We are equipping 1,500 machining cells a year in which blanks are still loaded into lathes by hand.
We need a six-axis industrial robot arm on its own floor plate, with an air-driven gripper, to work behind a fence.

1. Volume: 1,500 a year.
2. Carry 50 kg on the axis of the tool flange, with 2.1 m from the base's turning axis to the wrist centre.
3. The gripper takes blanks of up to 15 kg, 90 to 100 mm across, and offers them to a chuck. It must keep hold if the air fails.
4. Speed: at least 140°/s on the three main axes and 220°/s on the three wrist axes.
5. Turn at least ±165° at the base and ±300° at the tool flange, with all cables and hoses connected.
6. Return to a taught point within ±0.1 mm.
7. Hold still at full stretch with 50 kg when the power fails.
8. Withstand coolant splash and swarf.
9. Mass with plate and gripper: at most 700 kg. Footprint on the floor, the robot's own connectors included: at most 750 × 600 mm.
10. Our floors have four M16 anchors on 606 × 356 mm, standing 55 mm proud.
11. Our tools fit a flange to ISO 9409-1-80-6-M8.
12. Supply: three-phase 400 V through a separate cabinet, which we buy elsewhere, and air at 6 bar.
13. The tool's hose and the gripper must be replaceable in the cell without dismantling a joint of the robot.
14. Cost to make, without the cabinet: at most €17,000.

The designer's answer:

**What full stretch asks of the shoulder**

1. I split the reach into 175 mm from the base axis (A1) to the shoulder (A2), an 890 mm link to the elbow (A3), and a 1,035 mm forearm set 180 mm above the elbow. That gives 175 + 890 + √(1,035² + 180²) = 2,115 mm. The flange is 185 mm beyond the wrist centre.

2. The worst steady load is on A2, with everything level. The payload gives 50 × 9.81 × 2.12 = 1,040 Nm. I estimate the arm beyond A2 at 185 kg, centred 0.9 m out: 1,630 Nm. Together that is 2,670 Nm.

3. A 22 Nm motor through 161:1 gives 3,540 Nm, or about 3,000 Nm after losses. That carries the arm without a counterbalance, which would add cost and limit the swing. The margin is only 11%, so weight far out is what I fight in the rest of the design.

**Keeping weight off the wrist**

4. The three wrist motors sit behind the elbow. At the wrist, their 13.8 kg would add 13.8 × 9.81 × 1.2 = 162 Nm to A2, and their 84 mm squares would thicken the part that enters the machine.

5. Toothed belts drive three nested shafts of 35, 25 and 15 mm. At the 433 Nm peak of A4 or A5, with about 75% efficiency, a belt's pulley takes 433 / 100 / 0.75 = 5.8 Nm. On a pitch radius of 23.9 mm that is 242 N, against the 268 N that a 15 mm belt bears.

6. Strain wave units sit at the wrist joints: 100:1 for A4 and A5, 80:1 for A6. For A5 and A6, mitre gears turn the corners ahead of the units, so the reduction divides their backlash. A5 holds 50 × 9.81 × 0.185 = 91 Nm of its rated 178. The other 87 Nm are for the fork and a load that stands out from the flange.

7. A6 would manage with a smaller motor. I use three equal ones, and one motor size for both A1 and A3, because the cost target favours fewer types.

**Main joints and structure**

8. A1 to A3 have cycloidal reducers, whose own bearings carry the tilting load. The link can therefore hang on one side, leaving the other free for motors on the A2 and A3 axes. A link held between two cheeks would need more bearings and block that place.

9. A motor on the A1 axis would close the way for the cables. It stands 135 mm to the side and drives a hollow reducer through 25 and 110 teeth, 157:1 in all. I estimate 550 kg m² at full stretch. The 4,000 Nm peak then gives 7.3 rad/s², or 175°/s in 0.42 s.

10. Base, column and link are ductile iron. An aluminium link of the same shape would bend about 2.4 times as far. At its waist the link is a closed box of about 142 × 95 mm with 9 mm walls. Even the full 7,000 Nm peak of A2 gives 7,000 Nm / 147 cm³ = 48 MPa there. The stress round the link's two openings is still to be worked out. From the elbow outward the castings are A356 aluminium, since each kilogram at the wrist costs A2 about 19 Nm.

**Cables through ±185°**

11. Twisting in the 300 mm upright alone would mean 185 / 0.3 = 617° a metre. The cables instead lie in one greased turn on a tray round A1, then rise through a plastic liner. Over 1,320 mm the twist falls to 140° a metre, in cable made for 720.

12. At A2 and A3 a conduit crosses in free loops. On the link it is clamped only in the middle, and slides in a guide at each opening.

13. The drive shafts fill the wrist, so the tool hose runs outside. Its 1,910 mm arch takes 700° from A4 and A6 together, 366° a metre, so its cable too must be of the torsion grade. It plugs in on the arm and at the gripper.

**Coolant outside, oil inside**

14. Gear rooms are closed with lip seals and O-rings. The seals on the guide tube and at A4, whose backs are open to the cell, also have a dust lip. Inside the column the guide tube stands 9 mm above its seal's collar, and the floor falls from there to the windows.

**A gripper that hangs to one side**

15. The gripper hangs beside the flange, so that its jaws reach a chuck clear of the wrist. The work lies about 0.36 m off the axis: 15 × 9.81 × 0.36 = 53 Nm, plus about 23 Nm for the tool itself, of A6's 96 Nm. The jaw faces are 114 mm apart when open and 82 when shut. At a friction of 0.2, two faces at 1,200 N hold 480 N against a weight of 147 N. Air and a spring close the jaws.

**Making 1,500 a year**

- Large housings: sand-cast, because cores form closed rooms from which a die could not be drawn. Most faces to be machined have 3 mm of stock.
- Link: both reducer seats are finished in one clamping, to keep A2 and A3 parallel.
- Shafts, pulleys and bearing housings: turned. Outer splines and A1 gears are hobbed, spline sockets broached, and bearing seats and seal tracks ground where needed.
- Floor plate: plasma-cut. Sheet brackets and covers: laser-cut, and bent where needed.
- Liner and cable guard: injection-moulded.
- Bought: motors, reducers, mitre gears, bearings, seals, belts, gripper, clamps and connectors.

**Assembly and service**

1. With the base on a stand, fit liner and guide tube, lower the column with its A1 reducer, and bolt it from below.
2. Fit the A1 input shaft and motor, then the A2 reducer and motor, the link, and the elbow.
3. Build extension and wrist on a bench as one sealed unit and bolt it to the arm's nose.
4. Build and tension the wrist drive on a bench, then slide it in from behind until its splines engage.
5. Fit tool, brackets and clamps, draw in the cables, and close the covers.
6. Lower the robot onto the plate's two pins, bolt it down, fill with oil and zero the axes.

**Check against the brief**

- 1,500 a year: to be tested, at the foundry and on the machines.
- 50 kg at 2.1 m: met by calculation, at 2,115 mm. The estimated 2,670 Nm at A2 compares with 3,000. That is for a load centred at the flange face; 100 mm further out adds 49 Nm, so the arm's mass must be confirmed before release. A3 carries about 50 × 9.81 × 1.235 + 106 × 9.81 × 0.4 = 1,020 Nm of its 1,600.
- Gripper: 90 to 100 mm is met, between 82 and 114. The 15 kg is shown only at rest: A1's full speed adds 15 × 3.05² × 2.3 = 321 N, and coolant lowers the friction. The grip must be worked out for both, and for the spring alone, then tested. If it slips, the gripper needs more force or shaped jaws.
- Speed: met. The slowest main axis makes 165°/s, and the slowest wrist axis 250°/s.
- Turning: missed at the base until A1 has its hard stop. It turns ±185° now, and must still turn ±165° with the stop. The flange turns ±350°, but with this gripper only while A5 is bent by less than 75°. That the tool hose clears the wrist through ±300° isn't shown yet, and must be worked out.
- ±0.1 mm: to be tested.
- Power failure: met by calculation. The A2 brake holds 32 × 161 = 5,150 Nm against 2,670, A3's 14 × 161 = 2,250 against 1,020, and every axis has a brake.
- Coolant and swarf: to be tested.
- Mass: met on estimate, 535 + 61 + 11 = 607 kg.
- Footprint: met, 650 × 512 mm, with the fitted connectors inside the plate's outline.
- Flange, 400 V and 6 bar: met. The anchors fit the plate, but the pull on them at an emergency stop has yet to be calculated.
- Hose and gripper: met, each comes off alone.
- €17,000: not costed. Shared motor sizes, sand castings and the missing counterbalance serve it.

**Trade-offs**

- The conduit and tool hose bend to roughly 50 and 37 mm, tighter than is usual for such covers. This stays open: the loops must be widened, or a soft robot grade found whose maker allows these bends in motion. They will wear first. Their life is to be tested.
- With A5 bent beyond 75°, a turn of A6 can swing the gripper into the forearm. With A3 beyond 155° it can meet the link. Programs must keep out of both, and the buyer has yet to say whether the cells need the flange's ±300° with A5 bent so far.
- The wrist axes have software limits only.
- The fork has only 4 mm of metal between its mouth and the A6 gear room, so the foundry must hold that core closely.

**Open points**

- A1 too has software limits only, and an overrun could tear the 400 V cables and the arm's earth leads together. Before release, every robot must have a hard stop on the bare seat that A1 has for it, proved to withstand a blow at full speed and to leave at least ±165°. The model doesn't have this stop yet. At full stretch the blow brings 550 × 3.05² / 2 = 2,560 J. Turning ±165° leaves 30° for a fixed stop, its dog and the give on both sides: 152 mm on a radius of 290 mm, just outside the column's lifting pads. With 30 mm each for stop and dog, 46 mm of give remains on each side, so the mean force is at least 2,560 / 0.046 = 56 kN. The seat's four M12 screws grip with only about 4 × 60 × 0.15 = 36 kN. Still to be worked out are a buffer that gives so far, and keys or pins that carry the force into base and column. The buffers of A2 and A3 need the same sum.

design.py (build123d, millimetres) builds the pieces and their assembly, and ends with product, the parts list, where each made piece names the folder of its shop programs. Its other words: bodies: what moves as one, the first standing still; joins: how the copies of a body hold; joints: a tree, each at 0 in the pose drawn; couples: gears, screws, belts and cables; order: each copy with the way it comes from, and how far; show: about six seconds of the product at work; stands: false if it is held, hung or bolted down; mounted: what a wall, door or bench holds; yearly: how many are made in a year; spec: the ratings, loads, sizes and flows of such a product; drives: what moves each axis; tools: tool points with their payload; harnesses: wires and cables with their ends, holds and runs, cut to length. Part 1 of 5:

FILE: design.py
"""Six-axis industrial robot, 50 kg at 2.1 m, on its floor plate, with a pneumatic gripper. It has no guards of its own, and works behind a fence."""
import math
from contextlib import contextmanager, nullcontext
from functools import cache, partial
from typing import NamedTuple

from build123d import *


# ---------------------------------------------------------------- axes
A2_UP, A2_OUT, LINK, OFFSET, FOREARM, HAND = 575, 175, 890, 180, 1035, 185
POSE = {"A1": 55.5, "A2": -132, "A3": 88.5, "A4": -84, "A5": 90, "A6": -25}
RANGE = {"A1": (-185, 185), "A2": (-185, 65), "A3": (-138, 175), "A4": (-350, 350), "A5": (-130, 130), "A6": (-350, 350)}
# The ranges are the controller's. A2 and A3 have buffers just beyond them; A1 has the seat for its stop, which is an option and is not fitted

# ---------------------------------------------------------------- shop standards
STOCK, DRAFT = 3, 1.5  # machining stock and draft of the castings
EDGE = 0.5  # lead-in chamfer
PLAY, WIDE_PLAY = 0.04, 0.15  # comes off a shaft or spigot that slides into its bore; more off the forearm's two aluminium spigots
TIGHT, PRESS, WARM = 0.01, 0.02, 0.0005  # interference of a bearing's ring in steel, and of a keyed hub; of a ring in aluminium, for each mm across
PITCH = {3: 0.5, 4: 0.7, 5: 0.8, 6: 1, 8: 1.25, 10: 1.5, 12: 1.75, 16: 2, 20: 2.5}
CLEAR = {3: 3.4, 4: 4.5, 5: 5.5, 6: 6.6, 8: 9, 10: 11, 12: 13.5, 16: 17.5, 20: 22}
SINK = {4: 8, 5: 9.5, 6: 11, 8: 14.5}  # counterbores
HEAD = {3: (5.5, 2.5), 4: (7, 3), 5: (8.5, 4), 6: (10, 5), 8: (13, 6), 10: (16, 8), 12: (18, 10)}  # ISO 4762: head, key
FACE_SEAL, FACE_SEAL_DEEP, PLUG_RING = 96, 1.5, 1.5  # seat of the O-ring under a reducer's carrier; a plug's copper ring
KEY = {19: (6, 2.5), 24: (8, 3), 32: (10, 3), 12: (4, 1.5), **dict.fromkeys((15, 17, 20, 25, 35, 42), (5, 1.1))}  # DIN 6885: width, height over the shaft; low keys in the wrist's tubes
KEY_HIGH, KEY_LONG, SHIM = {4: 4, 5: 3}, 12, 1  # the wrist's keys, by their width; a shim between hub and bearing
SPLINES = {35: (1, 33, 32.5), 25: (1, 23, 22.5), 15: (0.6, 23, 13.5)}  # involute splines: module, teeth, bore of the socket
BACKLASH, MITRE_BACKLASH, RUN_OUT = 0.05, 0.1, 12  # comes off each tooth; the neck that a hob needs
X, Y, Z = Vector(1, 0, 0), Vector(0, 1, 0), Vector(0, 0, 1)


class Cut(NamedTuple):
    """Round machined features that enter a face; the plane's z points out of the metal."""
    kind: str  # skim (an open face), face, bore, seat (a bore with a fit), clear, tap, drill, ream
    at: Plane
    d: float  # diameter, or the screw's size for clear and tap
    depth: float = 0
    spots: tuple = ((0, 0),)
    sink: float = 0  # depth of a counterbore
    cored: float = 0  # diameter that is hollow already
    above: float = 0  # metal that stands over the plane
    through: bool = False
    fine: float = 0  # the pitch of a fine thread

    @property
    def pitch(self):
        return self.fine or PITCH[self.d]

    @property
    def drill(self):
        if self.kind == "tap":
            return round(self.d - self.pitch + 0.01, 1)
        return CLEAR[self.d] if self.kind == "clear" else self.d - 0.2 * (self.kind == "ream")


class Round(NamedTuple):
    """A turned piece: (diameter, z) along its outside and its bore, z rising."""
    outside: list
    inside: list = ()
    reliefs: list = ()  # grooves in the bore, where a keyway or spline runs out: diameter, from, to


class Sheet(NamedTuple):
    """A sheet piece: its flat face on z = 0, anticlockwise, and flanges (edge, length, angle, radius of the free corners) on whole edges."""
    t: float
    corners: list
    holes: list = ()  # x, y, diameter
    windows: list = ()
    flanges: list = ()


def polar(r, angle):
    return r * math.cos(math.radians(angle)), r * math.sin(math.radians(angle))


def ring(circle, count, start=0.0):
    return [polar(circle / 2, start + 360 * k / count) for k in range(count)]


def groups(circle, middles, count, step):
    return [polar(circle / 2, middle + step * (k - (count - 1) / 2)) for middle in middles for k in range(count)]


def four(x, y):
    return [(x, y), (-x, y), (-x, -y), (x, -y)]


def box(x0, x1, y0, y1, r=0):
    return [(x0, y0, r), (x1, y0, r), (x1, y1, r), (x0, y1, r)]


def facing(way, x=0, y=0, z=0, turn=0):
    """The plane through a point that looks along an axis. Its x is the piece's x, or its y on a plane that looks along x."""
    return Plane((x, y, z), (Y if way.X else X).rotate(Axis((0, 0, 0), way), turn), way)


def outward(r, angle, z, lean=0):
    """The plane that touches a drum about z; lean is the drum's draft."""
    return Plane((*polar(r, angle), z), Vector(polar(1, angle + 90)), Vector(*polar(1, angle), math.tan(math.radians(lean))))


def stepped(start, *steps, bore=False, edge=EDGE):
    """The profile of a shaft or bore from steps (diameter, z where it ends), with a chamfer on every outer corner."""
    way, points = (-1 if bore else 1), []
    for k, (d, end) in enumerate(steps):
        free = [not 0 <= n < len(steps) or way * (d - steps[n][0]) > 2 * edge + 0.4 for n in (k - 1, k + 1)]
        points += [(d - 2 * way * edge, start), (d, start + edge)] if free[0] else [(d, start)]
        points += [(d, end - edge), (d - 2 * way * edge, end)] if free[1] else [(d, end)]
        start = end
    return points


def lip_lead(d, end, inward):
    """A shaft's end as DIN 3760 asks for a seal's lip: a cone of 20 degrees, z rising."""
    less = round(1.5 + 0.04 * d)
    return [(d - less, end), (d, end + inward * 1.4 * less)][::inward]


def warm(d):
    """A bearing's seat in aluminium, which still grips at 70 C."""
    return round(d * (1 - WARM), 2)


BEARINGS = {"6001": (12, 28, 8), "6002": (15, 32, 9), "6004": (20, 42, 12), "6007": (35, 62, 14), "6008": (40, 68, 15), "6201": (12, 32, 10), "6801": (12, 21, 5), "6804": (20, 32, 7),
            "6805": (25, 37, 7), "6808": (40, 52, 7), "6814": (70, 90, 10), "6824": (120, 150, 16), "6908": (40, 62, 12), "6909": (45, 68, 12)}
STOCKED = ("6001", "6004", "6201", "6801", "6804")
MORE_PLAY = ("6808", "6814", "6824")  # group C4, as their seats in aluminium are tighter when cold


# ---------------------------------------------------------------- bought drives
class Servo(NamedTuple):
    """AC servo motor: flange on z = 0, shaft toward -z, sockets on +x."""
    square: float
    length: float
    pilot: float
    circle: float
    screw: int
    hole: float
    flange: float
    shaft: int
    reach: float
    plug: int
    kg: float
    rating: str
    sealed: bool = True  # oil-tight: an O-ring on the pilot, and a lip seal ahead of the front bearing


SERVO_155 = Servo(155, 270, 130, 165, 10, 11, 14, 32, 50, 23, 21, "22 Nm, 14 A, 4500 rpm, brake 32 Nm")  # A2
SERVO_130 = Servo(130, 264, 110, 145, 8, 9, 12, 24, 50, 23, 14, "12 Nm, 9 A, 4600 rpm, brake 14 Nm")  # A1 and A3
SERVO_84 = Servo(84, 190, 60, 100, 5, 7, 9, 19, 60, 17, 4.6, "3.2 Nm, 3 A, 5000 rpm, brake 4 Nm", False)  # A4 to A6, in the dry belt room
PLUG = {23: (26, 58), 17: (21, 48)}  # M23 and M17 cable plugs: diameter, length
SOCKET_BACK, SOCKET_LONG = {155: 20, 130: 75, 84: 16}, 28  # angled sockets: from each frame's end, and on to the mouth


class Cycloid(NamedTuple):
    """Two-stage cycloidal reducer: output face on z = 0, planets beyond z = length. Its inside is"""
    flange: float
    flange_z: tuple
    body: float
    carrier: float
    length: float
    case_screw: int
    case_spots: list
    carrier_screw: int
    carrier_spots: list
    pins: int
    pin_circle: float
    pin: float
    throw: float
    crank_circle: float
    eccentric: float
    planet: float
    bore: float
    kg: float
    rating: str
    notch: float = 0  # where the case is ordered with the notch for the zeroing gauge


POSTS = (60, 180, 300)  # the carrier's posts and screw groups lie between its cranks
A1_GEAR = Cycloid(345, (55, 85), 285, 240, 110, 12, ring(317, 16, 11.25), 12, groups(200, POSTS, 4, 18), 52, 256, 7, 1.6, 180, 44, 72, 84, 52, "hollow, 35.67 to 1, 1960 Nm")
A2_GEAR = Cycloid(292, (30, 60), 244, 205, 105, 10, ring(266, 24), 10, groups(176, POSTS, 5, 13) + groups(138, POSTS, 4, 16), 40, 216, 8, 1.7, 120, 46, 96, 25, 32, "161 to 1, 3100 Nm", -90)
A3_GEAR = Cycloid(238, (30, 55), 200, 165, 90, 8, ring(220, 28, 10), 8, groups(140, POSTS, 5, 13) + groups(110, POSTS, 4, 16), 40, 176, 6, 1.4, 100, 38, 80, 21, 18, "161 to 1, 1600 Nm", 90)
PLANET_WIDE, MAIN_BEARING_WIDE, CARRIER_THREAD = 12, 16, 20


class Wave(NamedTuple):
    """Strain wave unit with a crossed roller bearing: output face on z = 0, input toward +z. Its inside is"""
    flange: float
    flange_z: tuple
    spigot: float
    length: float
    output: float
    plate: float  # thickness of the output flange
    pilot: float
    case: Cut
    screw: int
    spots: list
    shaft: tuple  # diameter and end of the input shaft; no end: a bore
    bearing: tuple  # outside and width of the input shaft's bearing in the cover
    ratio: int
    kg: float
    rating: str


WAVE_SCREWS = Cut("clear", facing(-Z, z=4), 5, 38, ring(124, 12, 15), sink=10)
A4_GEAR = Wave(138, (4, 42), 105, 58, 100, 22, 60, WAVE_SCREWS, 8, ring(80, 10), (42, None), (), -100, 3.2, "size 32, hollow, 100 to 1, 178 Nm")
A5_GEAR = Wave(138, (4, 42), 105, 55, 100, 22, 40, WAVE_SCREWS, 8, groups(80, (0, 180), 5, 24), (17, 78), (30, 7), -100, 3.9, "size 32, with input shaft, 100 to 1, 178 Nm")
A6_GEAR = Wave(126, (5, 13), 96, 34, 78, 15, 30, Cut("clear", facing(-Z, z=5), 5, 8, ring(113, 16, 11.25)), 6, ring(63, 6, 15), (12, 56), (24, 6), -80, 1.9, "size 32, flat, with input shaft, 80 to 1, 96 Nm")
FLEXSPLINE, WAVE_WIDE, WAVE_HOLLOW, WAVE_COVER, PILOT_BEARING = 80, 12, 45, 3, (24, 6)


class Clamp(NamedTuple):
    """Bought split clamp: two feet on z = 0, the bore along x. Its two halves, their screws and the rubber insert are one solid"""
    bore: float
    rise: float
    wide: float = 24
    one_sided: bool = False  # both feet on -y
    hinged: bool = False  # one screw on +y closes its lid
    band: bool = False  # a rubber-lined steel band with a screw, in place of the two halves
    block: bool = False  # square halves, as high over the bore as under it
    lift: float = 0  # the angle at which the bore rises toward +x

    @property
    def feet(self):
        half = self.bore / 2 + 15
        return [(9, -half), (-9, -half)] if self.one_sided else [(0, half), (0, -half)]


CONDUIT, HOSE, CLAMP_WALL, CLAMP_BAND, CLAMP_FOOT = 40, 27, 8, 2.5, 10
WHOLE_SET, TRUNK_SET, COLUMN_LEADS, WRIST_LEADS = 35, 27, 23, 19.5  # the cable set's bundles
CLAMPS = {"Conduit clamp": Clamp(CONDUIT, 40, 34, one_sided=True, hinged=True), "Base clamp": Clamp(WHOLE_SET, 30), "Trunk clamp": Clamp(TRUNK_SET, 40, 12, one_sided=True, band=True), "Lead clamp": Clamp(COLUMN_LEADS, 44, 16),
          "Arm clamp": Clamp(TRUNK_SET, 24, 16), "Wrist lead clamp": Clamp(WRIST_LEADS, 24, 16), "Hose clamp": Clamp(HOSE, 30, 30),
          "Rail clamp": Clamp(HOSE, 30, 30, lift=7), "Tool clamp": Clamp(HOSE, 38, 24, block=True)}


def clamp_seat(at, clamp, above=STOCK, d=17, deep=12):
    """Spot faces and tapped holes under a clamp's feet."""
    return [Cut("face", at, d, spots=CLAMPS[clamp].feet, above=above), Cut("tap", at, 6, deep, CLAMPS[clamp].feet)]


def screw_seat(at):
    """A bare spot face, and the thread for one screw."""
    return [Cut("face", at, 24, above=STOCK), Cut("tap", at, 6, 11)]


def motor_seat(at, servo, cored, depth=5):
    return [Cut("seat", at, servo.pilot, depth, cored=cored), Cut("tap", at, servo.screw, 2 * servo.screw, ring(servo.circle, 4, 45))]


def port(at, depth, above=STOCK):
    """Oil port for a DIN 908 plug M12 x 1.5; a deep one is tapped at its mouth only."""
    way = [Cut("tap", at, 12, depth, through=True, fine=1.5)] if depth < 25 else [Cut("tap", at, 12, 14, fine=1.5), Cut("drill", at, 10, depth, through=True)]
    return [Cut("face", at, 22, above=above), *way]


TAPER_D = 16  # thread's major diameter, midway along
TAPER_PITCH = 1.5  # thread pitch
TAPER_L = 10  # length
TAPER_S = 8  # hexagon socket across flats
TAPER_SOCKET = 5  # socket depth


def taper_port(at, d, depth):
    """Oil port for a DIN 906 plug M16 x 1.5, which seals in its thread and needs no machined face."""
    return [Cut("drill", at, TAPER_D + 1, 3), Cut("tap", at, TAPER_D, TAPER_L + 3, fine=TAPER_PITCH), Cut("drill", at, d, depth)]


def spot_thread(at, above=STOCK):
    return [Cut("face", at, 20, above=above), Cut("tap", at, 8, 9)]


def gauge_seat(at, wall, above=STOCK):
    """The gauge's pin goes through the wall, and drops into the next link's notch at the angle where the axis is zeroed."""
    return [*spot_thread(at, above), Cut("drill", at, 6.5, wall, through=True)]


def notch(at, d=5):
    return Cut("drill", at, d, 0.3)


# ---------------------------------------------------------------- floor plate and base
PLATE_X, PLATE_Y, PLATE_THICK, PLATE_CUT_X, PLATE_CUT_Y = 325, 256, 25, 92, 72
ANCHORS, FOOT_BOLTS, FOOT_PINS = four(303, 178), four(183, 210), [(-212, -192), (212, 192)]
# A round pin places the foot, and a diamond pin turns it: its two lands lie across the line between the pins, so their pitch may be 0.1 out
FOOT_PIN, PIN_SEAT, PIN_SHANK, PIN_HEAD, PIN_LAND = 12, 10, 20, 32, 2.5
ANCHOR_HIGH = 55  # the anchors go on for 125 in the concrete, where they are bonded
FLOOR_PLATE = Sheet(PLATE_THICK, [(sx * x, sy * y) for sx, sy in four(1, 1) for x, y in [(PLATE_X, PLATE_Y - PLATE_CUT_Y), (PLATE_X - PLATE_CUT_X, PLATE_Y)][::sx * sy]])
PLATE_TOP = facing(Z, z=PLATE_THICK)
FLOOR_PLATE_CUTS = [Cut("clear", PLATE_TOP, 16, PLATE_THICK, ANCHORS), Cut("tap", PLATE_TOP, 20, PLATE_THICK, FOOT_BOLTS, through=True), Cut("ream", PLATE_TOP, PIN_SEAT, PLATE_THICK, FOOT_PINS, through=True)]

FOOT_X, FOOT_Y, FOOT_HIGH, WASHER = 230, 244, 30, 3
DRUM, DRUM_DRAFT, BASE_HIGH, BASE_WALL, BASE_MOUTH = 474, 1.1, 267, 12, 362
TRUNK_BACK, TRUNK_HALF, TRUNK_RIM = -268, 172, 22
DECK, DECK_UNDER, DECK_WEB, DECK_D = 140, 114, 130, 270  # the floor that carries the A1 reducer
WINDOW_Z = (42, BASE_HIGH - TRUNK_RIM)
COVER_Y, COVER_Z, COVER_HALF = 85, sum(WINDOW_Z) / 2, (84, 121)
COVER_SPOTS = [(x, y) for x in (-75, 75) for y in (-112, 0, 112)]
TRUNK_FACE = facing(-X, TRUNK_BACK, 0, COVER_Z, 180)
TRUNK_SPOTS = [(x + side * COVER_Y, y) for side in (1, -1) for x, y in COVER_SPOTS]
LOOP_R, LOOP_ANGLE = 162, 240  # where the cable set begins its turn round A1, under the deck
BASE_CLAMP_AT = facing(-Z, *polar(LOOP_R, LOOP_ANGLE), 92, -LOOP_ANGLE - 90)
TRAY_R, TRAY_EAR, TRAY_Z = 218, 236, 10  # the greased sheet on which that turn glides: its ears lie in pockets of the foot, and water runs off past its rim
TRAY_SPOTS = ring(2 * TRAY_EAR, 4, 45)
TRAY_SEATS = Cut("bore", facing(-Z), 40, TRAY_Z, TRAY_SPOTS)
TRAY_QUARTER = [(TRAY_R, -11, 3), (TRAY_EAR + 11, -11, 10), (TRAY_EAR + 11, 11, 10), (TRAY_R, 11, 3), *((*polar(TRAY_R / math.cos(math.pi / 8), angle), 180) for angle in (22.5, 67.5))]
CABLE_TRAY = Sheet(1.5, [(*tuple(Vector(x, y).rotate(Axis.Z, 45 + 90 * k))[:2], r) for k in range(4) for x, y, r in TRAY_QUARTER], [(*s, CLEAR[6]) for s in TRAY_SPOTS])
BASE_LAND, A1_GAUGE = BASE_HIGH - 2, polar(205, 38)  # the face on which the dust seal runs, with the notch for A1 = 0
A1_STOP_AT, A1_STOP_HALF = facing(Y, 0, 236, 228), (45, 39)  # seat of the optional stop, whose dog is bolted to a pad of the skirt
A1_STOP_THREADS = Cut("tap", A1_STOP_AT, 12, 18, four(28, 20))
DRAIN_R, DRAIN_ANGLE, DRAIN_Z, DRAIN_SEAL = 104, 17, (DECK + DECK_UNDER) / 2, 16  # the oil leaves by the carrier's lowest face and a rib of the deck
A1_DRAIN, A1_DRAIN_AT = polar(DRAIN_R, DRAIN_ANGLE), outward(DRUM / 2 - 2, DRAIN_ANGLE, DRAIN_Z)
A1_DRAIN_PORT = taper_port(A1_DRAIN_AT, 14, DRUM / 2 - DRAIN_R + 2)
WEEP_HOLE = Cut("drill", facing(-X, TRUNK_BACK, 0, 6), 8, 46, through=True)
TRUNK_RECESSES = Cut("bore", facing(Z, z=BASE_HIGH), 10, 2, [(-218, -159), (-204, -145)])  # the skirt passes over these two heads
BASE_SPARES = [Cut("tap", TRUNK_RECESSES.at.offset(-TRUNK_RECESSES.depth), 4, 8, TRUNK_RECESSES.spots),  # threads for options, blanked by screws
               Cut("tap", outward(DRUM / 2 - (256 + STOCK) * math.tan(math.radians(DRUM_DRAFT)), 238, 256, DRUM_DRAFT), 6, 11)]
A1_CARRIER_SCREWS = Cut("clear", facing(-Z, z=DECK_UNDER), 12, DECK - DECK_UNDER, A1_GEAR.carrier_spots)
GUIDE, LINER_WAY, DECK_CORE = 75, 70, 62  # the guide tube; the deck is bored for the liner in the same set-up as the tube's seat
JACKING_HOLES = Cut("tap", facing(Z, z=FOOT_HIGH), 8, FOOT_HIGH + STOCK, four(140, 226), through=True)
JACKING_RELIEFS = Cut("drill", facing(-Z, z=-STOCK), 18, STOCK + 5, JACKING_HOLES.spots)
TRUNK_THREADS = Cut("tap", TRUNK_FACE, 6, 12, TRUNK_SPOTS)
BASE_EARTHS = Cut("tap", facing(-X, -176, 0, 123, 180), 6, 12, [(x, 0) for x in (-130, 130, -95, 95)])  # for the two covers, the motor socket and the column
BASE_CUTS = [
    Cut("skim", facing(-Z), 690, above=2 * STOCK), Cut("face", A1_CARRIER_SCREWS.at, 232, above=STOCK, cored=60), A1_CARRIER_SCREWS,
    Cut("clear", facing(-Z), 20, FOOT_HIGH, FOOT_BOLTS), Cut("ream", facing(-Z), FOOT_PIN, FOOT_HIGH, [(x, -y) for x, y in FOOT_PINS], through=True), *clamp_seat(BASE_CLAMP_AT, "Base clamp"),
    TRAY_SEATS, Cut("tap", TRAY_SEATS.at.offset(-TRAY_Z), 6, 11, TRAY_SPOTS),
    Cut("seat", facing(Z, z=DECK + 4), A1_GEAR.carrier, 4, cored=60), Cut("seat", facing(Z, z=DECK), FACE_SEAL, 5, cored=60), Cut("bore", facing(Z, z=DECK - 5), LINER_WAY, DECK - 5 - DECK_UNDER, cored=60, through=True),
    Cut("bore", facing(Z, *A1_DRAIN, DECK), DRAIN_SEAL, FACE_SEAL_DEEP), Cut("drill", facing(Z, *A1_DRAIN, DECK), 8, DECK - DRAIN_Z),
    Cut("face", facing(Z, z=BASE_LAND), 424, above=STOCK, cored=BASE_MOUTH - 2), notch(facing(Z, *A1_GAUGE, BASE_LAND)), TRUNK_RECESSES]
GUIDE_BORE, GUIDE_TOP, GUIDE_FOOT = 67, 186, -5  # its rim stands above the column's seal
LINER_D, LINER_WALL, LINER_TAPER, LINER_COLLAR, LINER_ROOT = GUIDE_BORE - 0.5, 2.2, 3.8, 82, 1.2
LINER_Z, LINER_BORE, LINER_NECK = (DECK_UNDER - DECK - 2, GUIDE_TOP + 3), LINER_D - 2 * LINER_WALL, GUIDE_FOOT + LINER_WALL
GUIDE_TUBE = Round([*stepped(GUIDE_FOOT, (FACE_SEAL - PLAY, -FACE_SEAL_DEEP), (FACE_SEAL - 5.4, 0), (GUIDE, GUIDE_TOP), edge=0.3)[:-2], *lip_lead(GUIDE, GUIDE_TOP, -1)],
                   stepped(GUIDE_FOOT, (LINER_COLLAR + 1, LINER_NECK + 0.2), (GUIDE_BORE, GUIDE_TOP), bore=True))
# The cables slide in a greased liner, whose collar is shut in under the tube
GUIDE_LINER = Round([(LINER_D, LINER_Z[0]), (LINER_D + 0.5, GUIDE_FOOT, LINER_ROOT), (LINER_COLLAR, GUIDE_FOOT), (LINER_COLLAR - 0.1, LINER_NECK), (LINER_D, LINER_NECK, LINER_ROOT), (LINER_D - LINER_TAPER, LINER_Z[1])],
                    [(LINER_BORE + 3, LINER_Z[0]), (LINER_BORE, LINER_Z[0] + 3), (LINER_BORE - LINER_TAPER, LINER_Z[1] - 3), (LINER_BORE - LINER_TAPER + 3, LINER_Z[1])])

GASKET_THICK, GASKET_SQUEEZED, COVER_THICK = 1.5, 1.25, 4
GASKET = Sheet(GASKET_THICK, box(-COVER_Y - COVER_HALF[0], COVER_Y + COVER_HALF[0], -COVER_HALF[1], COVER_HALF[1], 6), [(*s, CLEAR[6]) for s in TRUNK_SPOTS],
               [box(side * COVER_Y - 65, side * COVER_Y + 65, -101, 101, 10) for side in (1, -1)])
COVER_RIM = box(-COVER_HALF[0], COVER_HALF[0], -COVER_HALF[1], COVER_HALF[1], 6)
COVER_HOLES = [(*s, CLEAR[6]) for s in COVER_SPOTS]
# Interfaces on the connector plate
MOTOR_SOCKET, DATA_SOCKETS, AIR_UNIONS, EARTH_STUD = (-20, 28), [(30, 60), (30, 15)], [(30, -30), (30, -65)], (-40, -65)
STRAP_STUD, LUG_THICK, LOCK_WASHER, EARTH_WASHER, EARTH_NUT = (0, -93), 0.8, 0.7, 1.6, 6.8
MOTOR_SOCKET_HALF, MOTOR_SOCKET_SPOTS = 56.5, four(16, 65)  # heavy-duty housing, size 24B
CONNECTOR_PLATE = Sheet(COVER_THICK, COVER_RIM, COVER_HOLES + [(*s, 16.2) for s in DATA_SOCKETS] + [(*s, 16.2) for s in AIR_UNIONS],
                        [box(MOTOR_SOCKET[0] - 17.5, MOTOR_SOCKET[0] + 17.5, MOTOR_SOCKET[1] - MOTOR_SOCKET_HALF, MOTOR_SOCKET[1] + MOTOR_SOCKET_HALF, 3)])
CONNECTOR_PLATE_CUTS = [Cut("tap", facing(Z, *MOTOR_SOCKET, COVER_THICK), 4, COVER_THICK, MOTOR_SOCKET_SPOTS, through=True), Cut("tap", facing(Z, *EARTH_STUD, COVER_THICK), 8, COVER_THICK, through=True)]
BOARD_HALF, BOARD_THICK, BOARD_SPOTS, STANDOFF = (55, 85), 1.6, [(x, y) for x in (-50, 50) for y in (-80, 0, 80)], 10
BOARD_COVER = Sheet(COVER_THICK, COVER_RIM, COVER_HOLES)
BOARD_COVER_CUTS = [Cut("drill", facing(Z, z=COVER_THICK), 4.2, COVER_THICK, BOARD_SPOTS, through=True), Cut("tap", facing(Z, *STRAP_STUD, COVER_THICK), 6, COVER_THICK, through=True)]

# ---------------------------------------------------------------- rotating column
COLUMN_SEAT, HUB = DECK + A1_GEAR.flange_z[1], 350
SKIRT, SKIRT_Z, SKIRT_BACK, SKIRT_PAD = 460, (272, 310), -197, (-90, 125, 246)
HUMP, HUMP_TOP, COLUMN_WALL, GEAR_ROOF = 316, 410, 13, 298
# The cable room sheds water: the guide tube's seal lies flush in a raised collar, the floor falls from there to the wall, and the windows go down to the skirt
SEAL_COLLAR, COLLAR_TOP, ROOM_FLOOR = 112, 317, (315, 311)
TOWER, TOWER_Y, TOWER_FOOT = 320, (-78, 42), (-44, 222)
TOWER_BEVEL, TOWER_BLEND, TOWER_WALL = (62, 44), 35, 11  # the motor's side falls away, along A2 and inward; the foot sweeps into the hump
LINK_FACE = -140  # both output faces of the link's reducers
A2_SEAT, A2_MOTOR_Y, A2_ROOM_Y = LINK_FACE + A2_GEAR.flange_z[1], 45, 14
A1_MODULE, A1_PINION, A1_WHEEL = 2, 25, 110
A1_MOTOR_ANGLE, A1_MOTOR_Z, PEDESTAL = 154.5, 500, 104
A1_MOTOR = polar(A1_MODULE * (A1_PINION + A1_WHEEL) / 2, A1_MOTOR_ANGLE)
A1_WHEEL_Z, A1_BEARING_Z, A1_SEAL_Z, A1_WELL_Z = 272, 385, 420, 430
# The input shaft's lower bearing stands 26 above the middle of the mesh, and floats in its seat; the upper one locates the shaft. The motor gives torque only
A1_LOWER_Z, A1_CORE = 302, 57
A1_SPACER_Z = A1_LOWER_Z + BEARINGS["6908"][2]
A1_LOWER_BORES = [Cut("bore", facing(Z, *A1_MOTOR, A1_BEARING_Z), d, A1_BEARING_Z - z) for d, z in ((BEARINGS["6908"][1], GEAR_ROOF - 1), (BEARINGS["6908"][1] + EDGE, A1_SPACER_Z + 2))]
A1_SPACER = Round(stepped(A1_SPACER_Z, (46, A1_BEARING_Z), edge=0.3), stepped(A1_SPACER_Z, (40.2, A1_BEARING_Z), bore=True, edge=0.3))
A1_MOTOR_AT, A2_MOTOR_AT = facing(Z, *A1_MOTOR, A1_MOTOR_Z, 90), facing(Y, A2_OUT, A2_MOTOR_Y, A2_UP, 90)
A2_FACE = facing(-Y, A2_OUT, A2_SEAT, A2_UP)
A2_STOP_R, A2_LUGS, A2_BUFFERS = 172, (232, 264), (217, 279)
COLUMN_CLAMPS = [("Trunk clamp", facing(Z, -132, -136, SKIRT_Z[1] - 1, -50)), ("Conduit clamp", facing(Z, 15, -197, SKIRT_Z[1] - 1, -7)), ("Lead clamp", facing(Z, -20, 190, SKIRT_Z[1] - 1, 90))]
COLUMN_EARTHS = [facing(Z, x, y, SKIRT_Z[1] - 1, out) for x, y, out in ((-85, 190, 60), (-172, -34, -90), (-160, -68, -90))]  # from the base, and on to link and arm; the wire leaves along x
FILLER_ANGLE = 54  # A1 is filled here and drained at the base; A2 has a filler and a drain
COLUMN_PORTS = [(facing(Z, *polar(197, FILLER_ANGLE), SKIRT_Z[1] - 1), 14), *((facing(Y, A2_OUT, TOWER_Y[1] - 1, A2_UP + side * 94), 30) for side in (1, -1))]
A1_GAUGE_AT, TOWER_THREAD_AT = facing(Z, *A1_GAUGE, SKIRT_Z[1] - 1), facing(-Y, 12, TOWER_Y[0] + 1, 452)
# The guard wraps round the motor's pedestal, its hood covers the cables' window, and its apron closes the slot in the skirt.
SLOT_Y, SLOT_R, APRON_R = (-88, 74), 189, 213
GUARD_WALL, GUARD_GAP, GUARD_TOP, HOOD_TOP = 3, 2, 388, 401
GUARD_PLAN = [(-128, 118, 0), (-178, 118, 26), (-196, 20, 160), (-178, -44, 0), (-100, -44, 0)]
HOOD_PLAN = [(-120, -19, 0), (-197, -19, 6), (-177, -87, 0), (-116, -116, 0), (-90, -80, 0)]
HOOD_MOUTH = [(-120, -19, 0), (-197, -19, 6), (-162, -138, 0), (-100, -138, 0), (-80, -80, 0)]
GUARD_LEDGE = [(-150, 113, 0), (-195, 113, 8), (-195, -110, 8), (-172, -110, 8), (-172, -80, 0), (-150, -80, 0)]
GUARD_SCREWS = Cut("tap", facing(Z, z=SKIRT_Z[1]), 6, 11, [(-186, 104), (-184, -100)])
GUARD_POST_R, GUARD_POST_ANGLE, GUARD_TAB = 151, 220, box(-9, 18, -9, 9, 6)
GUARD_POST_AT = facing(Z, *polar(GUARD_POST_R, GUARD_POST_ANGLE), HOOD_TOP - GUARD_WALL, GUARD_POST_ANGLE)
SKIRT_PADS = [facing(Y * side, 0, side * SKIRT_PAD[2], sum(SKIRT_Z) / 2) for side in (-1, 1)]
SKIRT_THREADS = Cut("tap", facing(-Z, z=SKIRT_Z[0]), 8, SKIRT_Z[1] - SKIRT_Z[0], [(x, y) for x in (-35, 70) for y in (-232, 232)], through=True)  # for a dress pack
SKIRT_SPARES = Cut("tap", facing(Z, z=SKIRT_Z[1]), 6, 11, [(-160, -110), (-168, 136)])  # beside the guard, blanked by screws
COLUMN_CUTS = [
    Cut("face", facing(-Z, z=COLUMN_SEAT), HUB + 10, above=STOCK, cored=270), Cut("seat", facing(-Z, z=COLUMN_SEAT), A1_GEAR.body, 27, cored=276),
    Cut("tap", facing(-Z, z=COLUMN_SEAT), 12, 23, A1_GEAR.case_spots), Cut("seat", facing(-Z, z=GEAR_ROOF), 95, COLLAR_TOP + 2 - GEAR_ROOF, cored=86, through=True),
    Cut("face", A1_MOTOR_AT, 190, above=STOCK, cored=70), *motor_seat(A1_MOTOR_AT, SERVO_130, 78), Cut("seat", facing(Z, *A1_MOTOR, A1_WELL_Z), 68 - TIGHT, A1_WELL_Z - A1_BEARING_Z, cored=A1_CORE - 2),
    *[c for name, at in COLUMN_CLAMPS for c in clamp_seat(at, name)], *[c for at in COLUMN_EARTHS for c in screw_seat(at)],
    Cut("face", A2_FACE, A2_GEAR.flange + 6, above=STOCK, cored=230), Cut("seat", A2_FACE, A2_GEAR.body, 47, cored=234), Cut("tap", A2_FACE, 10, 23, A2_GEAR.case_spots),
    Cut("tap", facing(-Y, A2_OUT, TOWER_Y[0], A2_UP), 8, 14, [polar(A2_STOP_R, a) for a in A2_BUFFERS]), *spot_thread(TOWER_THREAD_AT), *gauge_seat(A1_GAUGE_AT, SKIRT_Z[1] - SKIRT_Z[0]),
    Cut("face", A2_MOTOR_AT, 222, above=STOCK, cored=116), *motor_seat(A2_MOTOR_AT, SERVO_155, 120),
    *[c for at in SKIRT_PADS for c in (Cut("skim", at, 270, above=STOCK), Cut("tap", at, 16, 26, [(-62, 0), (97, 0)]))],  # for the fork slots that lift the robot
    *[c for at, depth in COLUMN_PORTS for c in port(at, depth)], Cut("face", GUARD_POST_AT, 28, above=HUMP_TOP + 1 - GUARD_POST_AT.origin.Z), Cut("tap", GUARD_POST_AT, 6, 11)]
A1_WHEEL_BLANK = Round(stepped(0, (A1_MODULE * (A1_WHEEL + 2), 20)), stepped(0, (90, 20), bore=True))
A1_WHEEL_SCREWS = Cut("clear", facing(Z, z=20), 6, 20, ring(112, 8), sink=7)
A1_WHEEL_PULLERS = Cut("tap", facing(Z, z=20), 8, 20, ring(170, 4), through=True)  # for the puller
CIRCLIPS = {40: (37.5, 1.85), 35: (33, 1.6)}  # DIN 471: diameter and width of the groove
A1_SHAFT_TOP, A1_JOURNAL = A1_MOTOR_Z - 12, 40
A1_KEYWAY_Z = A1_SHAFT_TOP - 35
A1_SHAFT = Round([*stepped(A1_WHEEL_Z - 1, (A1_MODULE * (A1_PINION + 2), A1_WHEEL_Z + 22), (44.8, A1_LOWER_Z), (A1_JOURNAL, A1_SHAFT_TOP))[:-2], *lip_lead(A1_JOURNAL, A1_SHAFT_TOP, -1)],
                 [(0, A1_SHAFT_TOP - 42), (24, A1_SHAFT_TOP - 42), (24, A1_SHAFT_TOP - EDGE), (25, A1_SHAFT_TOP)], [(32, A1_KEYWAY_Z - 4, A1_KEYWAY_Z)])

# ---------------------------------------------------------------- link arm
SHOULDER_R, ELBOW_R, WAIST_ARC, LINK_WALL, LINK_PARTING, LINK_FLOOR = 134, 101, 2150, 9, -200, -160
LINK_ROWS = [(-160, -240, -160), (0, -290, -160), (140, -305, -170), (300, -299, -185), (500, -285, -190), (660, -275, -182), (780, -264, -167), (890, -241, -158), (1010, -208, -158)]  # x, outer and inner face
A3_STOP_R, A3_LUG, A3_LUG_HALF = 152, sum(RANGE["A3"]) / 2, 24
LINK_CROWN = 24  # fall of the outer face, 160 from the middle
A2_TOOTH = [(*polar(A2_STOP_R + out, angle), 8) for out, angle in ((-18, -10), (18, -9), (18, 8), (17, 25), (-18, 27), (-18, 9))]  # it meets the buffers at A2 = -187 and 67
# The conduit is clamped in the middle of the link only. At both mouths it turns and slides in a guide, so that each joint's twist spreads over about a metre
GUIDE_WAY, GUIDE_SLEEVE, GUIDE_LONG, GUIDE_SOLE, GUIDE_FEET = CONDUIT + 10, 64, 52, 8, [(0, 22), (0, -22)]
LINK_GUIDES = {  # the feet on the link; from there, the middle of the sleeve, with z toward the free loop
    "Shoulder guide": (facing(-Y, 12, LINK_FLOOR), Plane((56, 2, 92), z_dir=(-0.23, 0.56, 0.8))),
    "Elbow guide": (facing(-Y, LINK - 34, LINK_FLOOR), Plane((-61, 11, 67), z_dir=(0.35, 0.78, 0.52)))}
LINK_CLAMP_AT, LINK_CLAMP_DROP, LINK_CLAMP_WALL = facing(Y, 405, -198, -20), 38, 18
LINK_CLAMP_THREADS = Cut("tap", facing(Z), 6, 13, [(0, -24), (0, 24)])
LINK_CLAMP_SCREWS = Cut("clear", LINK_CLAMP_AT.offset(LINK_CLAMP_WALL), 6, LINK_CLAMP_WALL, LINK_CLAMP_THREADS.spots)
LINK_PADS = [(165, -308), (665, -278)]  # pairs of tapped bosses for a dress pack
LINK_PAD_SPOTS, LINK_KNOBS = [(0, -24), (0, 24)], (765, -268, 68)
A2_CARRIER_SCREWS = Cut("clear", facing(-Y, 0, LINK_FLOOR), 10, LINK_FACE - LINK_FLOOR, A2_GEAR.carrier_spots)
A3_CARRIER_SCREWS = Cut("clear", facing(-Y, LINK, LINK_FLOOR, 0, 180), 8, LINK_FACE - LINK_FLOOR, A3_GEAR.carrier_spots)
LINK_CUTS = [
    Cut("seat", facing(Y, 0, LINK_FACE + 3), A2_GEAR.carrier, 3, cored=76), Cut("seat", facing(Y, LINK, LINK_FACE + 3), A3_GEAR.carrier, 3, cored=76),
    Cut("bore", facing(Y, 0, LINK_FACE), FACE_SEAL, FACE_SEAL_DEEP, [(0, 0), (LINK, 0)], cored=76), Cut("face", A2_CARRIER_SCREWS.at, 198, above=STOCK), Cut("face", A3_CARRIER_SCREWS.at, 164, above=STOCK),
    Cut("bore", A3_CARRIER_SCREWS.at, 52, 1.5)]
LINK_EARTH = Cut("tap", facing(-Y, 0, LINK_FLOOR, 52), 6, 11)
LINK_HOLES = [LINK_EARTH, A2_CARRIER_SCREWS._replace(at=facing(Y, 0, LINK_FACE)), A3_CARRIER_SCREWS._replace(at=facing(Y, LINK, LINK_FACE, 0, 180)), LINK_CLAMP_SCREWS,
              *[Cut("tap", at, 6, 9, GUIDE_FEET) for at, _ in LINK_GUIDES.values()]]
A2_GAUGE_AT, A3_GAUGE_AT = facing(X, A2_STOP_R + 14, -101, 0, 30), facing(-X, LINK - A3_STOP_R - 17, -107, 0, 30)  # in the two lugs, for A2 = -90 and A3 = 90
LINK_HOLES += gauge_seat(A2_GAUGE_AT, 34)[1:] + gauge_seat(A3_GAUGE_AT, 35)[1:]
LINK_THREADS = [Cut("tap", facing(-Y, x, y), 8, 14, LINK_PAD_SPOTS, through=True) for x, y in LINK_PADS]
LINK_VENTS = [Cut("drill", facing(Y, x, y), 9.5, depth, LINK_PAD_SPOTS, through=True) for (x, _), y, depth in zip(LINK_PADS, (-92, -174), (88, 16))]  # in line with the threads

# ---------------------------------------------------------------- arm housing and wrist drive
ARM_BACK, ARM_FRONT, ARM_CONE, ARM_D, ARM_WALL, ARM_BORE = -71, 510, (228, 420), 178, 9, 100
ARM_ROWS = [(ARM_BACK - 10, 97, 90), (40, 94, 83), (405, 83, 82), (445, 92, 92), (ARM_FRONT + 10, 92, 92)]  # x, half width and height of the flats
BARREL, BARREL_Y, WEB_Y = 256, (-83, 56), (-70, 50)
WEB = [(60, -105), (205, 5, 60), (290, 150), (0, 150)]
A3_SEAT, A3_MOTOR_Y, BULKHEAD = LINK_FACE + A3_GEAR.flange_z[1], 60, (7, 24)
A3_FACE, A3_MOTOR_AT, ARM_LUG = facing(-Y, 0, A3_SEAT), facing(Y, 0, A3_MOTOR_Y), facing(-Y, turn=A3_LUG)
ARM_REAR, ARM_NOSE = facing(-X, ARM_BACK, 0, OFFSET, 180), facing(X, ARM_FRONT, 0, OFFSET)
MOTOR_PLATE_THICK, MOTOR_PLATE_SPOTS = 14, [(42, 68), (62, -66), (-83, 0), (24, -72)]
BELT_SPAN, WRIST_MOTOR_ANGLES = 55, {"A4": 127, "A5": 16, "A6": 233}  # seen from behind
TAKE_UP, DRIVE_SEAT = 1, 76  # a wrist motor slides so far either way under its screws, to tension its belt on the bench; the bore that centres the whole drive
WRIST_MOTORS = {axis: polar(BELT_SPAN, angle) for axis, angle in WRIST_MOTOR_ANGLES.items()}
ARM_POCKET = (440, 495, 37, 62)  # from, to, half width, floor
ARM_SCREWS = Cut("clear", facing(-X, ARM_POCKET[1], 0, OFFSET), 8, ARM_FRONT - ARM_POCKET[1], groups(152, (45, 135, 225, 315), 5, 11))
RAIL_Z, RAIL_RIBS, RAIL_SPOTS = OFFSET + 92, (48, 130, 195, 290), [(x, y) for x in (48, 290) for y in (-28, 28)]
BRACKET_AT, BRACKET_SPOTS = facing(-Y, 255, -91, 150), [(-14, 0), (14, 0)]
ARM_SPARES = Cut("tap", facing(-Y, 328, -89, 143), 6, ARM_WALL, [(-21, 0), (21, 0)], through=True)  # on a pad ahead of the bracket
ARM_CLAMPS = [("Arm clamp", facing(Y, 215, 94, OFFSET, 180)), ("Wrist lead clamp", facing(Y, 10, 99, OFFSET, 180))]
ARM_EARTH_AT = facing(Y, 120, 96, OFFSET - 12)
A3_PORT, WEB_SPOTS = (facing(Y, 0, BARREL_Y[1] - 1, -82), 20), [(146, 100), (150, -6)]
A3_BUFFERS = [Plane(ARM_LUG.from_local_coords((A3_STOP_R + 2, side * A3_LUG_HALF, 112)), Y, ARM_LUG.y_dir * side + ARM_LUG.z_dir * math.tan(math.radians(DRAFT))) for side in (1, -1)]
ARM_THREADS = [Cut("tap", facing(-Y, 0, WEB_Y[0] - 7), 8, 27, WEB_SPOTS, through=True), Cut("tap", BRACKET_AT, 8, 24, BRACKET_SPOTS, through=True)]
LOAD_THREADS = [c._replace(at=facing(Y, c.at.origin.X, y, c.at.origin.Z), depth=depth, spots=[(u, -v) for u, v in c.spots]) for c, y, depth in zip(ARM_THREADS, (77, 91), (38, 17))]  # for a valve box, in line with them
BUFFER_THREADS = [Cut("tap", at, 6, 11) for at in A3_BUFFERS]
RAIL_THREADS = Cut("tap", facing(Z, z=RAIL_Z), 6, 12, RAIL_SPOTS)
ARM_CUTS = [
    Cut("face", A3_FACE, A3_GEAR.flange + 16, above=14, cored=184), Cut("seat", A3_FACE, A3_GEAR.body, 37, cored=188), Cut("tap", A3_FACE, 8, 18, [(x, -y) for x, y in A3_GEAR.case_spots]),
    ARM_SPARES, Cut("face", A3_MOTOR_AT, 186, above=9, cored=96), *motor_seat(A3_MOTOR_AT, SERVO_130, 100), *port(*A3_PORT), *[c for name, at in ARM_CLAMPS for c in clamp_seat(at, name, d=28, deep=13)], *screw_seat(ARM_EARTH_AT),
    Cut("tap", ARM_REAR, 8, 17, MOTOR_PLATE_SPOTS), Cut("seat", facing(-X, BULKHEAD[0], 0, OFFSET), DRIVE_SEAT, BULKHEAD[1] - BULKHEAD[0], cored=DRIVE_SEAT - 8, through=True),
    Cut("face", ARM_NOSE, 190, above=STOCK, cored=94), Cut("seat", ARM_NOSE, 112, 5, cored=98), ARM_SCREWS._replace(at=ARM_NOSE)]
ARM_REAR_FACE = box(-118, 118, -90, 112, 12)  # milled for the motor plate
MOTOR_PLATE_RIM = [(97, -58, 10), (97, 60, 10), (70, 88, 10), (-76, 88, 6), (-95, 58, 10), (-95, -58, 10), (-76, -88, 6), (70, -88, 10)]
MOTOR_PLATE_SCREWS = Cut("clear", facing(Z, z=MOTOR_PLATE_THICK), 8, MOTOR_PLATE_THICK, MOTOR_PLATE_SPOTS, sink=8.5)
PILLAR, PILLAR_SPOTS = 60, [polar(44, angle) for angle in (71, 180, 304)]  # between the belts
MOTOR_PLATE_CUTS = [MOTOR_PLATE_SCREWS, Cut("tap", MOTOR_PLATE_SCREWS.at, 6, MOTOR_PLATE_THICK, PILLAR_SPOTS, through=True),
                    Cut("bore", MOTOR_PLATE_SCREWS.at, SERVO_84.pilot + 2 * TAKE_UP, MOTOR_PLATE_THICK, list(WRIST_MOTORS.values()), through=True),
                    Cut("tap", MOTOR_PLATE_SCREWS.at, SERVO_84.screw, MOTOR_PLATE_THICK, [(x + u, y + v) for x, y in WRIST_MOTORS.values() for u, v in ring(SERVO_84.circle, 4, 45)], through=True)]
RAIL_TIES, RAIL_CLAMP = (150, 215), 322
HOSE_RAIL = Sheet(6, box(38, 337, -42, 42, 5), [(*s, CLEAR[6]) for s in RAIL_SPOTS], [box(x - 4, x + 4, y - 8, y + 8, 3) for x in RAIL_TIES for y in (-20, 20)])
HOSE_RAIL_CUTS = [Cut("tap", facing(Z, RAIL_CLAMP, 0, HOSE_RAIL.t), 6, HOSE_RAIL.t, CLAMPS["Rail clamp"].feet, through=True)]
# The robot's cable set ends at a plate under the rear arm clamp, where the tool's hose is plugged in
INTERFACE_X, INTERFACE_Y, INTERFACE_THICK = -78, 60, 4
INTERFACE_EDGES = INTERFACE_Y - 38, INTERFACE_Y + 38
INTERFACE_PLATE = Sheet(INTERFACE_THICK, [(-13, -36, 5), (13, -36, 5), (13, INTERFACE_EDGES[0], 5), *((70, y, 5) for y in INTERFACE_EDGES), *((INTERFACE_X, y) for y in INTERFACE_EDGES[::-1]), (-13, INTERFACE_EDGES[0], 5)],
                        [(*s, CLEAR[6]) for s in CLAMPS["Wrist lead clamp"].feet], flanges=[(5, 40, 90, 0)])
INTERFACE_CLAMP = Cut("tap", facing(Z, 56, INTERFACE_Y, INTERFACE_THICK), 6, INTERFACE_THICK, CLAMPS["Hose clamp"].feet, through=True)
INTERFACE_HOLES = Cut("drill", facing(X, INTERFACE_X - INTERFACE_THICK, INTERFACE_Y, INTERFACE_THICK + CLAMPS["Hose clamp"].rise), 16.5, INTERFACE_THICK, [(0, 0), (-26, 0), (26, 0)], through=True)
# An angle on the arm's side: the conduit's gland hangs under its shelf.
GLAND_HALF, GLAND_DROP, GLAND_THICK, GLAND_COLLAR = 44, 47, 34, 10
GLAND_THREADS = Cut("tap", facing(Z), 6, 13, [(-30, 0), (30, 0)])
SHELF_AT, GLAND_AT = facing(Z, BRACKET_AT.origin.X, BRACKET_AT.origin.Y, 111), (9, -32)
CONDUIT_BRACKET = Sheet(4, [(-28, -49, 5), (66, -49, 5), (66, -14, 5), (28, -14, 2), (28, -8), (-28, -8)], [(GLAND_AT[0] + x, GLAND_AT[1], CLEAR[6]) for x, _ in GLAND_THREADS.spots], flanges=[(4, 43, 90, 11)])
BRACKET_SCREWS = Cut("clear", facing(-Y, 0, -CONDUIT_BRACKET.t, BRACKET_AT.origin.Z - SHELF_AT.origin.Z), 8, CONDUIT_BRACKET.t, BRACKET_SPOTS)


# At its peak A4 or A5 pulls with 242 N, and 15 of width bear 268. A6 pulls with 163, and its narrow transfer belt is of the high-torque grade
WRIST_BELT, TRANSFER_BELT, BELT_BACK = 15, 9, 1.7

class Pulley(NamedTuple):
    """HTD 5M pulley of 30 teeth: teeth from z = 0, then a collar that guides the belt. Belts and pulleys are"""
    bore: int
    hub: tuple  # diameter and end, beyond the collar
    seat: tuple = ()  # diameter and depth for the bearing of the next shaft inside
    reliefs: list = ()
    on_motor: bool = False  # a set screw over the key holds it; the others are pressed on
    belt: float = WRIST_BELT

    @property
    def track(self):
        return self.belt + 2

    @property
    def collar_end(self):
        return self.track + 2


PULLEY_TEETH, PULLEY_D, COLLAR_D = 30, 46.6, 52
GROOVE_R, GROOVE_DEEP, GROOVE_FLARE, TIP_R = 1.6, 2.2, 7, 0.48  # the 5M groove: a round floor, flared flanks and rounded tips
BELT_X = {"A4": -30, "A5": -50, "A6": -70}  # rear edge of each belt's track
MOTOR_HUB_X = ARM_BACK - 10
PULLEYS = {"A4 pulley": Pulley(35, (46, 36), (37 - TIGHT, 14), [(39, 16, 20)]), "A5 pulley": Pulley(25, (34, 26), (32 - TIGHT, 9)), "A6 drive pulley": Pulley(15, (COLLAR_D, 19)), "A6 pulley": Pulley(12, (24, 15), belt=TRANSFER_BELT),
           **{f"{axis} motor pulley": Pulley(19, (36, x + WRIST_BELT + 2 - MOTOR_HUB_X), on_motor=True) for axis, x in BELT_X.items()}}
# The outer drive shaft runs on two bearings in a steel housing, which stands on the motor plate
DRIVE_BACK, DRIVE_FLANGE, DRIVE_BEARINGS = ARM_BACK + PILLAR, 102, (7, 43)
DRIVE_FRONT = DRIVE_BEARINGS[1] + BEARINGS["6007"][2]
DRIVE_HOUSING = Round(stepped(DRIVE_BACK, (DRIVE_FLANGE, DRIVE_BACK + 10), (DRIVE_SEAT - PLAY, BULKHEAD[1]), (DRIVE_SEAT - 3, DRIVE_FRONT), edge=1),
                      stepped(DRIVE_BACK, (62 - TIGHT, DRIVE_BEARINGS[0] + BEARINGS["6007"][2]), (56, DRIVE_BEARINGS[1]), (62 - TIGHT, DRIVE_FRONT), bore=True))
DRIVE_SCREWS = Cut("clear", facing(Z, z=DRIVE_BACK + 10), 6, 10, [(-x, y) for x, y in PILLAR_SPOTS])


class Shaft(NamedTuple):
    """Ground bar or tube along z, with keyways on +x. The shafts are"""
    d: int
    bore: float
    start: float
    end: float
    keys: list  # their middles
    spline: float = 0  # its length, at the end
    clip: float = 0  # where a circlip's groove begins
    draw: int = 0  # a thread in its end, by which a hub is drawn on without loading the bearings

    @property
    def holes(self):
        return [Cut("tap", facing(Z, z=self.end), self.draw, self.draw + 1)] if self.draw else []

    @property
    def grooves(self):
        """Diameter, from and to of the circlip's groove and of the neck behind the spline."""
        clip = [(CIRCLIPS[self.d][0], self.clip, self.clip + CIRCLIPS[self.d][1])] if self.clip else []
        return clip + ([(self.d - 5 * SPLINES[self.d][0], self.end - self.spline - RUN_OUT, self.end - self.spline)] if self.spline else [])

    @property
    def profile(self):
        """Both ends lead into seals, bearings and sockets."""
        back = (0.5, 0.5) if self.spline else (0.8, 1.4)
        return Round([(self.d - 2 * back[0], self.start), (self.d, self.start + back[1]), (self.d, self.end - 1.4), (self.d - 1.6, self.end)], [(self.bore, self.start), (self.bore, self.end)] * bool(self.bore))


# ---------------------------------------------------------------- extension and wrist
# Extension and wrist come off the arm's nose as one sealed unit. Its three sockets slide onto the splines of the drive shafts, the outer one first.
# The wrist also comes off alone, at its own flange: its two couplings and the bearing ahead of them slide out through the A4 shaft.
A4_FACE, A4_GAP, ROOT_FRONT, WRIST_D = 638, 719, 797, 170  # along the forearm, from A3
A4_SEAT, A4_HUB = A4_FACE - A4_GEAR.flange_z[1], A4_FACE - A4_GEAR.length + 1
CROSS, CHEEK_FACE = 99.5, 102  # the second cross shaft from A5; the face under the belt cover
SOCKETS = {35: (415, 435), 25: (440, 457), 15: (464, 478)}  # from mouth to relief
STEADIES = {"A5": 524, "A6": 500}  # ball bearings in the next shaft outside; no span whirls below 5800 rpm
SHAFTS = {"A4 drive shaft": Shaft(35, 27, -15, SOCKETS[35][1], [-2], 24, DRIVE_FRONT), "A5 drive shaft": Shaft(25, 17, -40, SOCKETS[25][1], [-32], 21), "A6 drive shaft": Shaft(15, 8, -70.5, SOCKETS[15][1], [-60], 18),
          "A5 shaft": Shaft(20, 14, STEADIES["A5"] - 18, FOREARM - 41.5, [STEADIES["A5"] - 9, FOREARM - 50]),
          "A6 shaft": Shaft(12, 0, STEADIES["A6"] - 17, FOREARM - 17, [STEADIES["A6"] - 8, FOREARM - 25]), "Cross shaft": Shaft(12, 0, 17, 122, [25, 113], draw=4)}


def socket_relief(d):
    return d + 1.5, SOCKETS[d][1], SOCKETS[d][1] + 4


A4_REAR_BEARING, A4_FRONT_BEARING, A4_MAIN_BEARING, ROOT_WALL, ROOT_NECK, ROOT_TRACK = 552, A4_FACE - 3, 681, A4_FACE + 18, 116, 130
A4_BORE, STEADY_SEAT = 33, (STEADIES["A5"] - 1, STEADIES["A5"] + 9)  # the A5 shaft's bearing floats in this seat
A4_COLLAR, A4_END, A4_KEY = A4_REAR_BEARING + BEARINGS["6909"][2], ROOT_WALL + 6, A4_HUB + WAVE_WIDE / 2 + 1
A4_JOURNAL, A4_FRONT_SEAT, A4_FRONT_WIDE = BEARINGS["6808"]
A4_SHAFT = Round([*lip_lead(45, SOCKETS[35][0], 1), *stepped(SOCKETS[35][0], (45, A4_COLLAR), (50, A4_HUB), (A4_GEAR.shaft[0], A4_FRONT_BEARING), (A4_JOURNAL, A4_END), edge=0.3)[2:-2], *lip_lead(A4_JOURNAL, A4_END, -1)],
                 [*stepped(SOCKETS[35][0], (SPLINES[35][2], STEADY_SEAT[0]), bore=True)[:2], (SPLINES[35][2], STEADY_SEAT[0] - 1), *((BEARINGS["6804"][1], z) for z in STEADY_SEAT), (A4_BORE, STEADY_SEAT[1] + 2),
                  *stepped(STEADY_SEAT[1], (A4_BORE, A4_END), bore=True)[2:]], [socket_relief(35)])
A6_STEADY_END = STEADIES["A6"] + BEARINGS["6801"][2]
COUPLINGS = {  # the spline, the keyed shaft, the profile
    "A5 coupling": (25, 20, Round(stepped(SOCKETS[25][0], (31, STEADIES["A5"] - 1)), stepped(SOCKETS[25][0], (SPLINES[25][2], STEADIES["A6"]), (21, A6_STEADY_END), (20 - PRESS, STEADIES["A5"] - 1), bore=True),
                                  [socket_relief(25), (24, STEADIES["A6"] - 4, STEADIES["A6"])])),
    "A6 coupling": (15, 12, Round(stepped(SOCKETS[15][0], (21, STEADIES["A6"] - SHIM)), stepped(SOCKETS[15][0], (SPLINES[15][2], socket_relief(15)[2]), (12 - PRESS, STEADIES["A6"] - SHIM), bore=True), [socket_relief(15)]))}
A4_SEAL = (ROOT_TRACK, 160, 12)  # in an H8 bore of its own, against a shoulder
EXTENSION_BORE = [(ARM_BORE, A4_REAR_BEARING - 16), (52, A4_REAR_BEARING - 10), (62, A4_REAR_BEARING), (BEARINGS["6909"][1], A4_COLLAR + 1), (90, A4_HUB - 2), (A4_GEAR.spigot, A4_SEAT), (A4_GEAR.flange + 4, A4_MAIN_BEARING), (warm(150), A4_GAP - 1 - A4_SEAL[2]), (A4_SEAL[1], A4_GAP)]
EXTENSION = Round([*stepped(ARM_FRONT - 4, (112 - WIDE_PLAY, ARM_FRONT), (ARM_D, ARM_FRONT + 35))[:-2], (ARM_D, ARM_FRONT + 35), (ARM_D - 1.5, ARM_FRONT + 37), (WRIST_D + 2, A4_GAP - 1), (WRIST_D, A4_GAP)],
                  stepped(ARM_FRONT - 4, *EXTENSION_BORE, bore=True))
A4_THREADS = Cut("tap", facing(Z, z=A4_SEAT), 5, 14, A4_GEAR.case.spots)
A4_GAUGE_AT, A4_PORTS = facing(X, 86, 0, A4_FACE + 9), [facing(X, 83, 0, A4_HUB - 9), facing(Y, 0, 83, A4_HUB - 9)]
EXTENSION_CUTS = [Cut("tap", facing(-Z, z=ARM_FRONT), 8, 17, ARM_SCREWS.spots), *gauge_seat(A4_GAUGE_AT, 16), *[c for at in A4_PORTS for c in port(at, 39, 6)]]
ROOT_SHOULDER = A4_MAIN_BEARING + BEARINGS["6824"][2]  # this ball bearing shares the tilting moment with the unit's crossed rollers, 64 behind it
# The A4 seal runs on a hardened and ground sleeve, which is shrunk on the root with sealant and can be renewed
SLEEVE_SEAT, SLEEVE_SHRINK, SLEEVE_END = 121, 0.08, A4_GAP + 2
SEAL_SLEEVE = Round([(ROOT_TRACK - 5, ROOT_SHOULDER), (ROOT_TRACK, ROOT_SHOULDER + 6), *stepped(ROOT_SHOULDER, (ROOT_TRACK, SLEEVE_END), edge=0.3)[2:]], stepped(ROOT_SHOULDER, (SLEEVE_SEAT - SLEEVE_SHRINK, SLEEVE_END), bore=True))
WRIST_ROOT = Round(stepped(A4_FRONT_BEARING, (A4_GEAR.pilot - PLAY, A4_FACE), (ROOT_NECK, A4_MAIN_BEARING - 1), (120, ROOT_SHOULDER), (SLEEVE_SEAT, SLEEVE_END), (WRIST_D, ROOT_FRONT), (108 - WIDE_PLAY, ROOT_FRONT + 3)),
                   stepped(A4_FRONT_BEARING, (warm(A4_FRONT_SEAT), A4_FRONT_BEARING + A4_FRONT_WIDE), (A4_FRONT_SEAT - 4, ROOT_WALL - 7), (A4_FRONT_SEAT, ROOT_WALL), (ARM_BORE, ROOT_FRONT + 3), bore=True))
ROOT_POCKET, ROOT_TURN = (A4_GAP + 19, ROOT_FRONT - 13, 31, 58), 45  # its pockets lie so far round from the A5 axis
ROOT_SCREWS = Cut("clear", facing(Z, z=ROOT_WALL), 8, ROOT_WALL - A4_FACE, A4_GEAR.spots)
WRIST_SCREWS = Cut("clear", facing(-Z, z=ROOT_POCKET[1]), 6, ROOT_FRONT - ROOT_POCKET[1], groups(138, (0, 90, 180, 270), 5, 10))
ROOT_CUTS = [WRIST_SCREWS._replace(at=facing(Z, z=ROOT_FRONT)), ROOT_SCREWS._replace(at=facing(-Z, z=A4_FACE)), notch(outward(ROOT_NECK / 2, -ROOT_TURN, A4_GAUGE_AT.origin.Z))]

# From here on, sizes are from the wrist centre.
NECK_BACK, KNUCKLE, KNUCKLE_ROOM = ROOT_FRONT - FOREARM, 138, 98
NECK_ROWS = [(NECK_BACK - STOCK, 85, 85), (-218, 82, 82), (-195, 74, 73), (-165, 64, 60), (-125, 57, 49), (-85, 57, 45), (-20, 60, 45)]  # x, half width, half height
A5_FACE, KNUCKLE_END = -104, 80
A5_SEAT, QUILL_SEAT = A5_FACE + A5_GEAR.flange_z[1], NECK_BACK + 12
QUILL_NOSE = -58
QUILL = Round(stepped(QUILL_SEAT - 8, (96, QUILL_SEAT), (68 - PLAY, QUILL_SEAT + 40), (52, QUILL_NOSE)),
              stepped(QUILL_SEAT - 8, (warm(42), QUILL_SEAT + 4), (33, QUILL_NOSE - 100), (32, QUILL_NOSE - 20), (35, QUILL_NOSE - 12), (warm(42), QUILL_NOSE), bore=True))
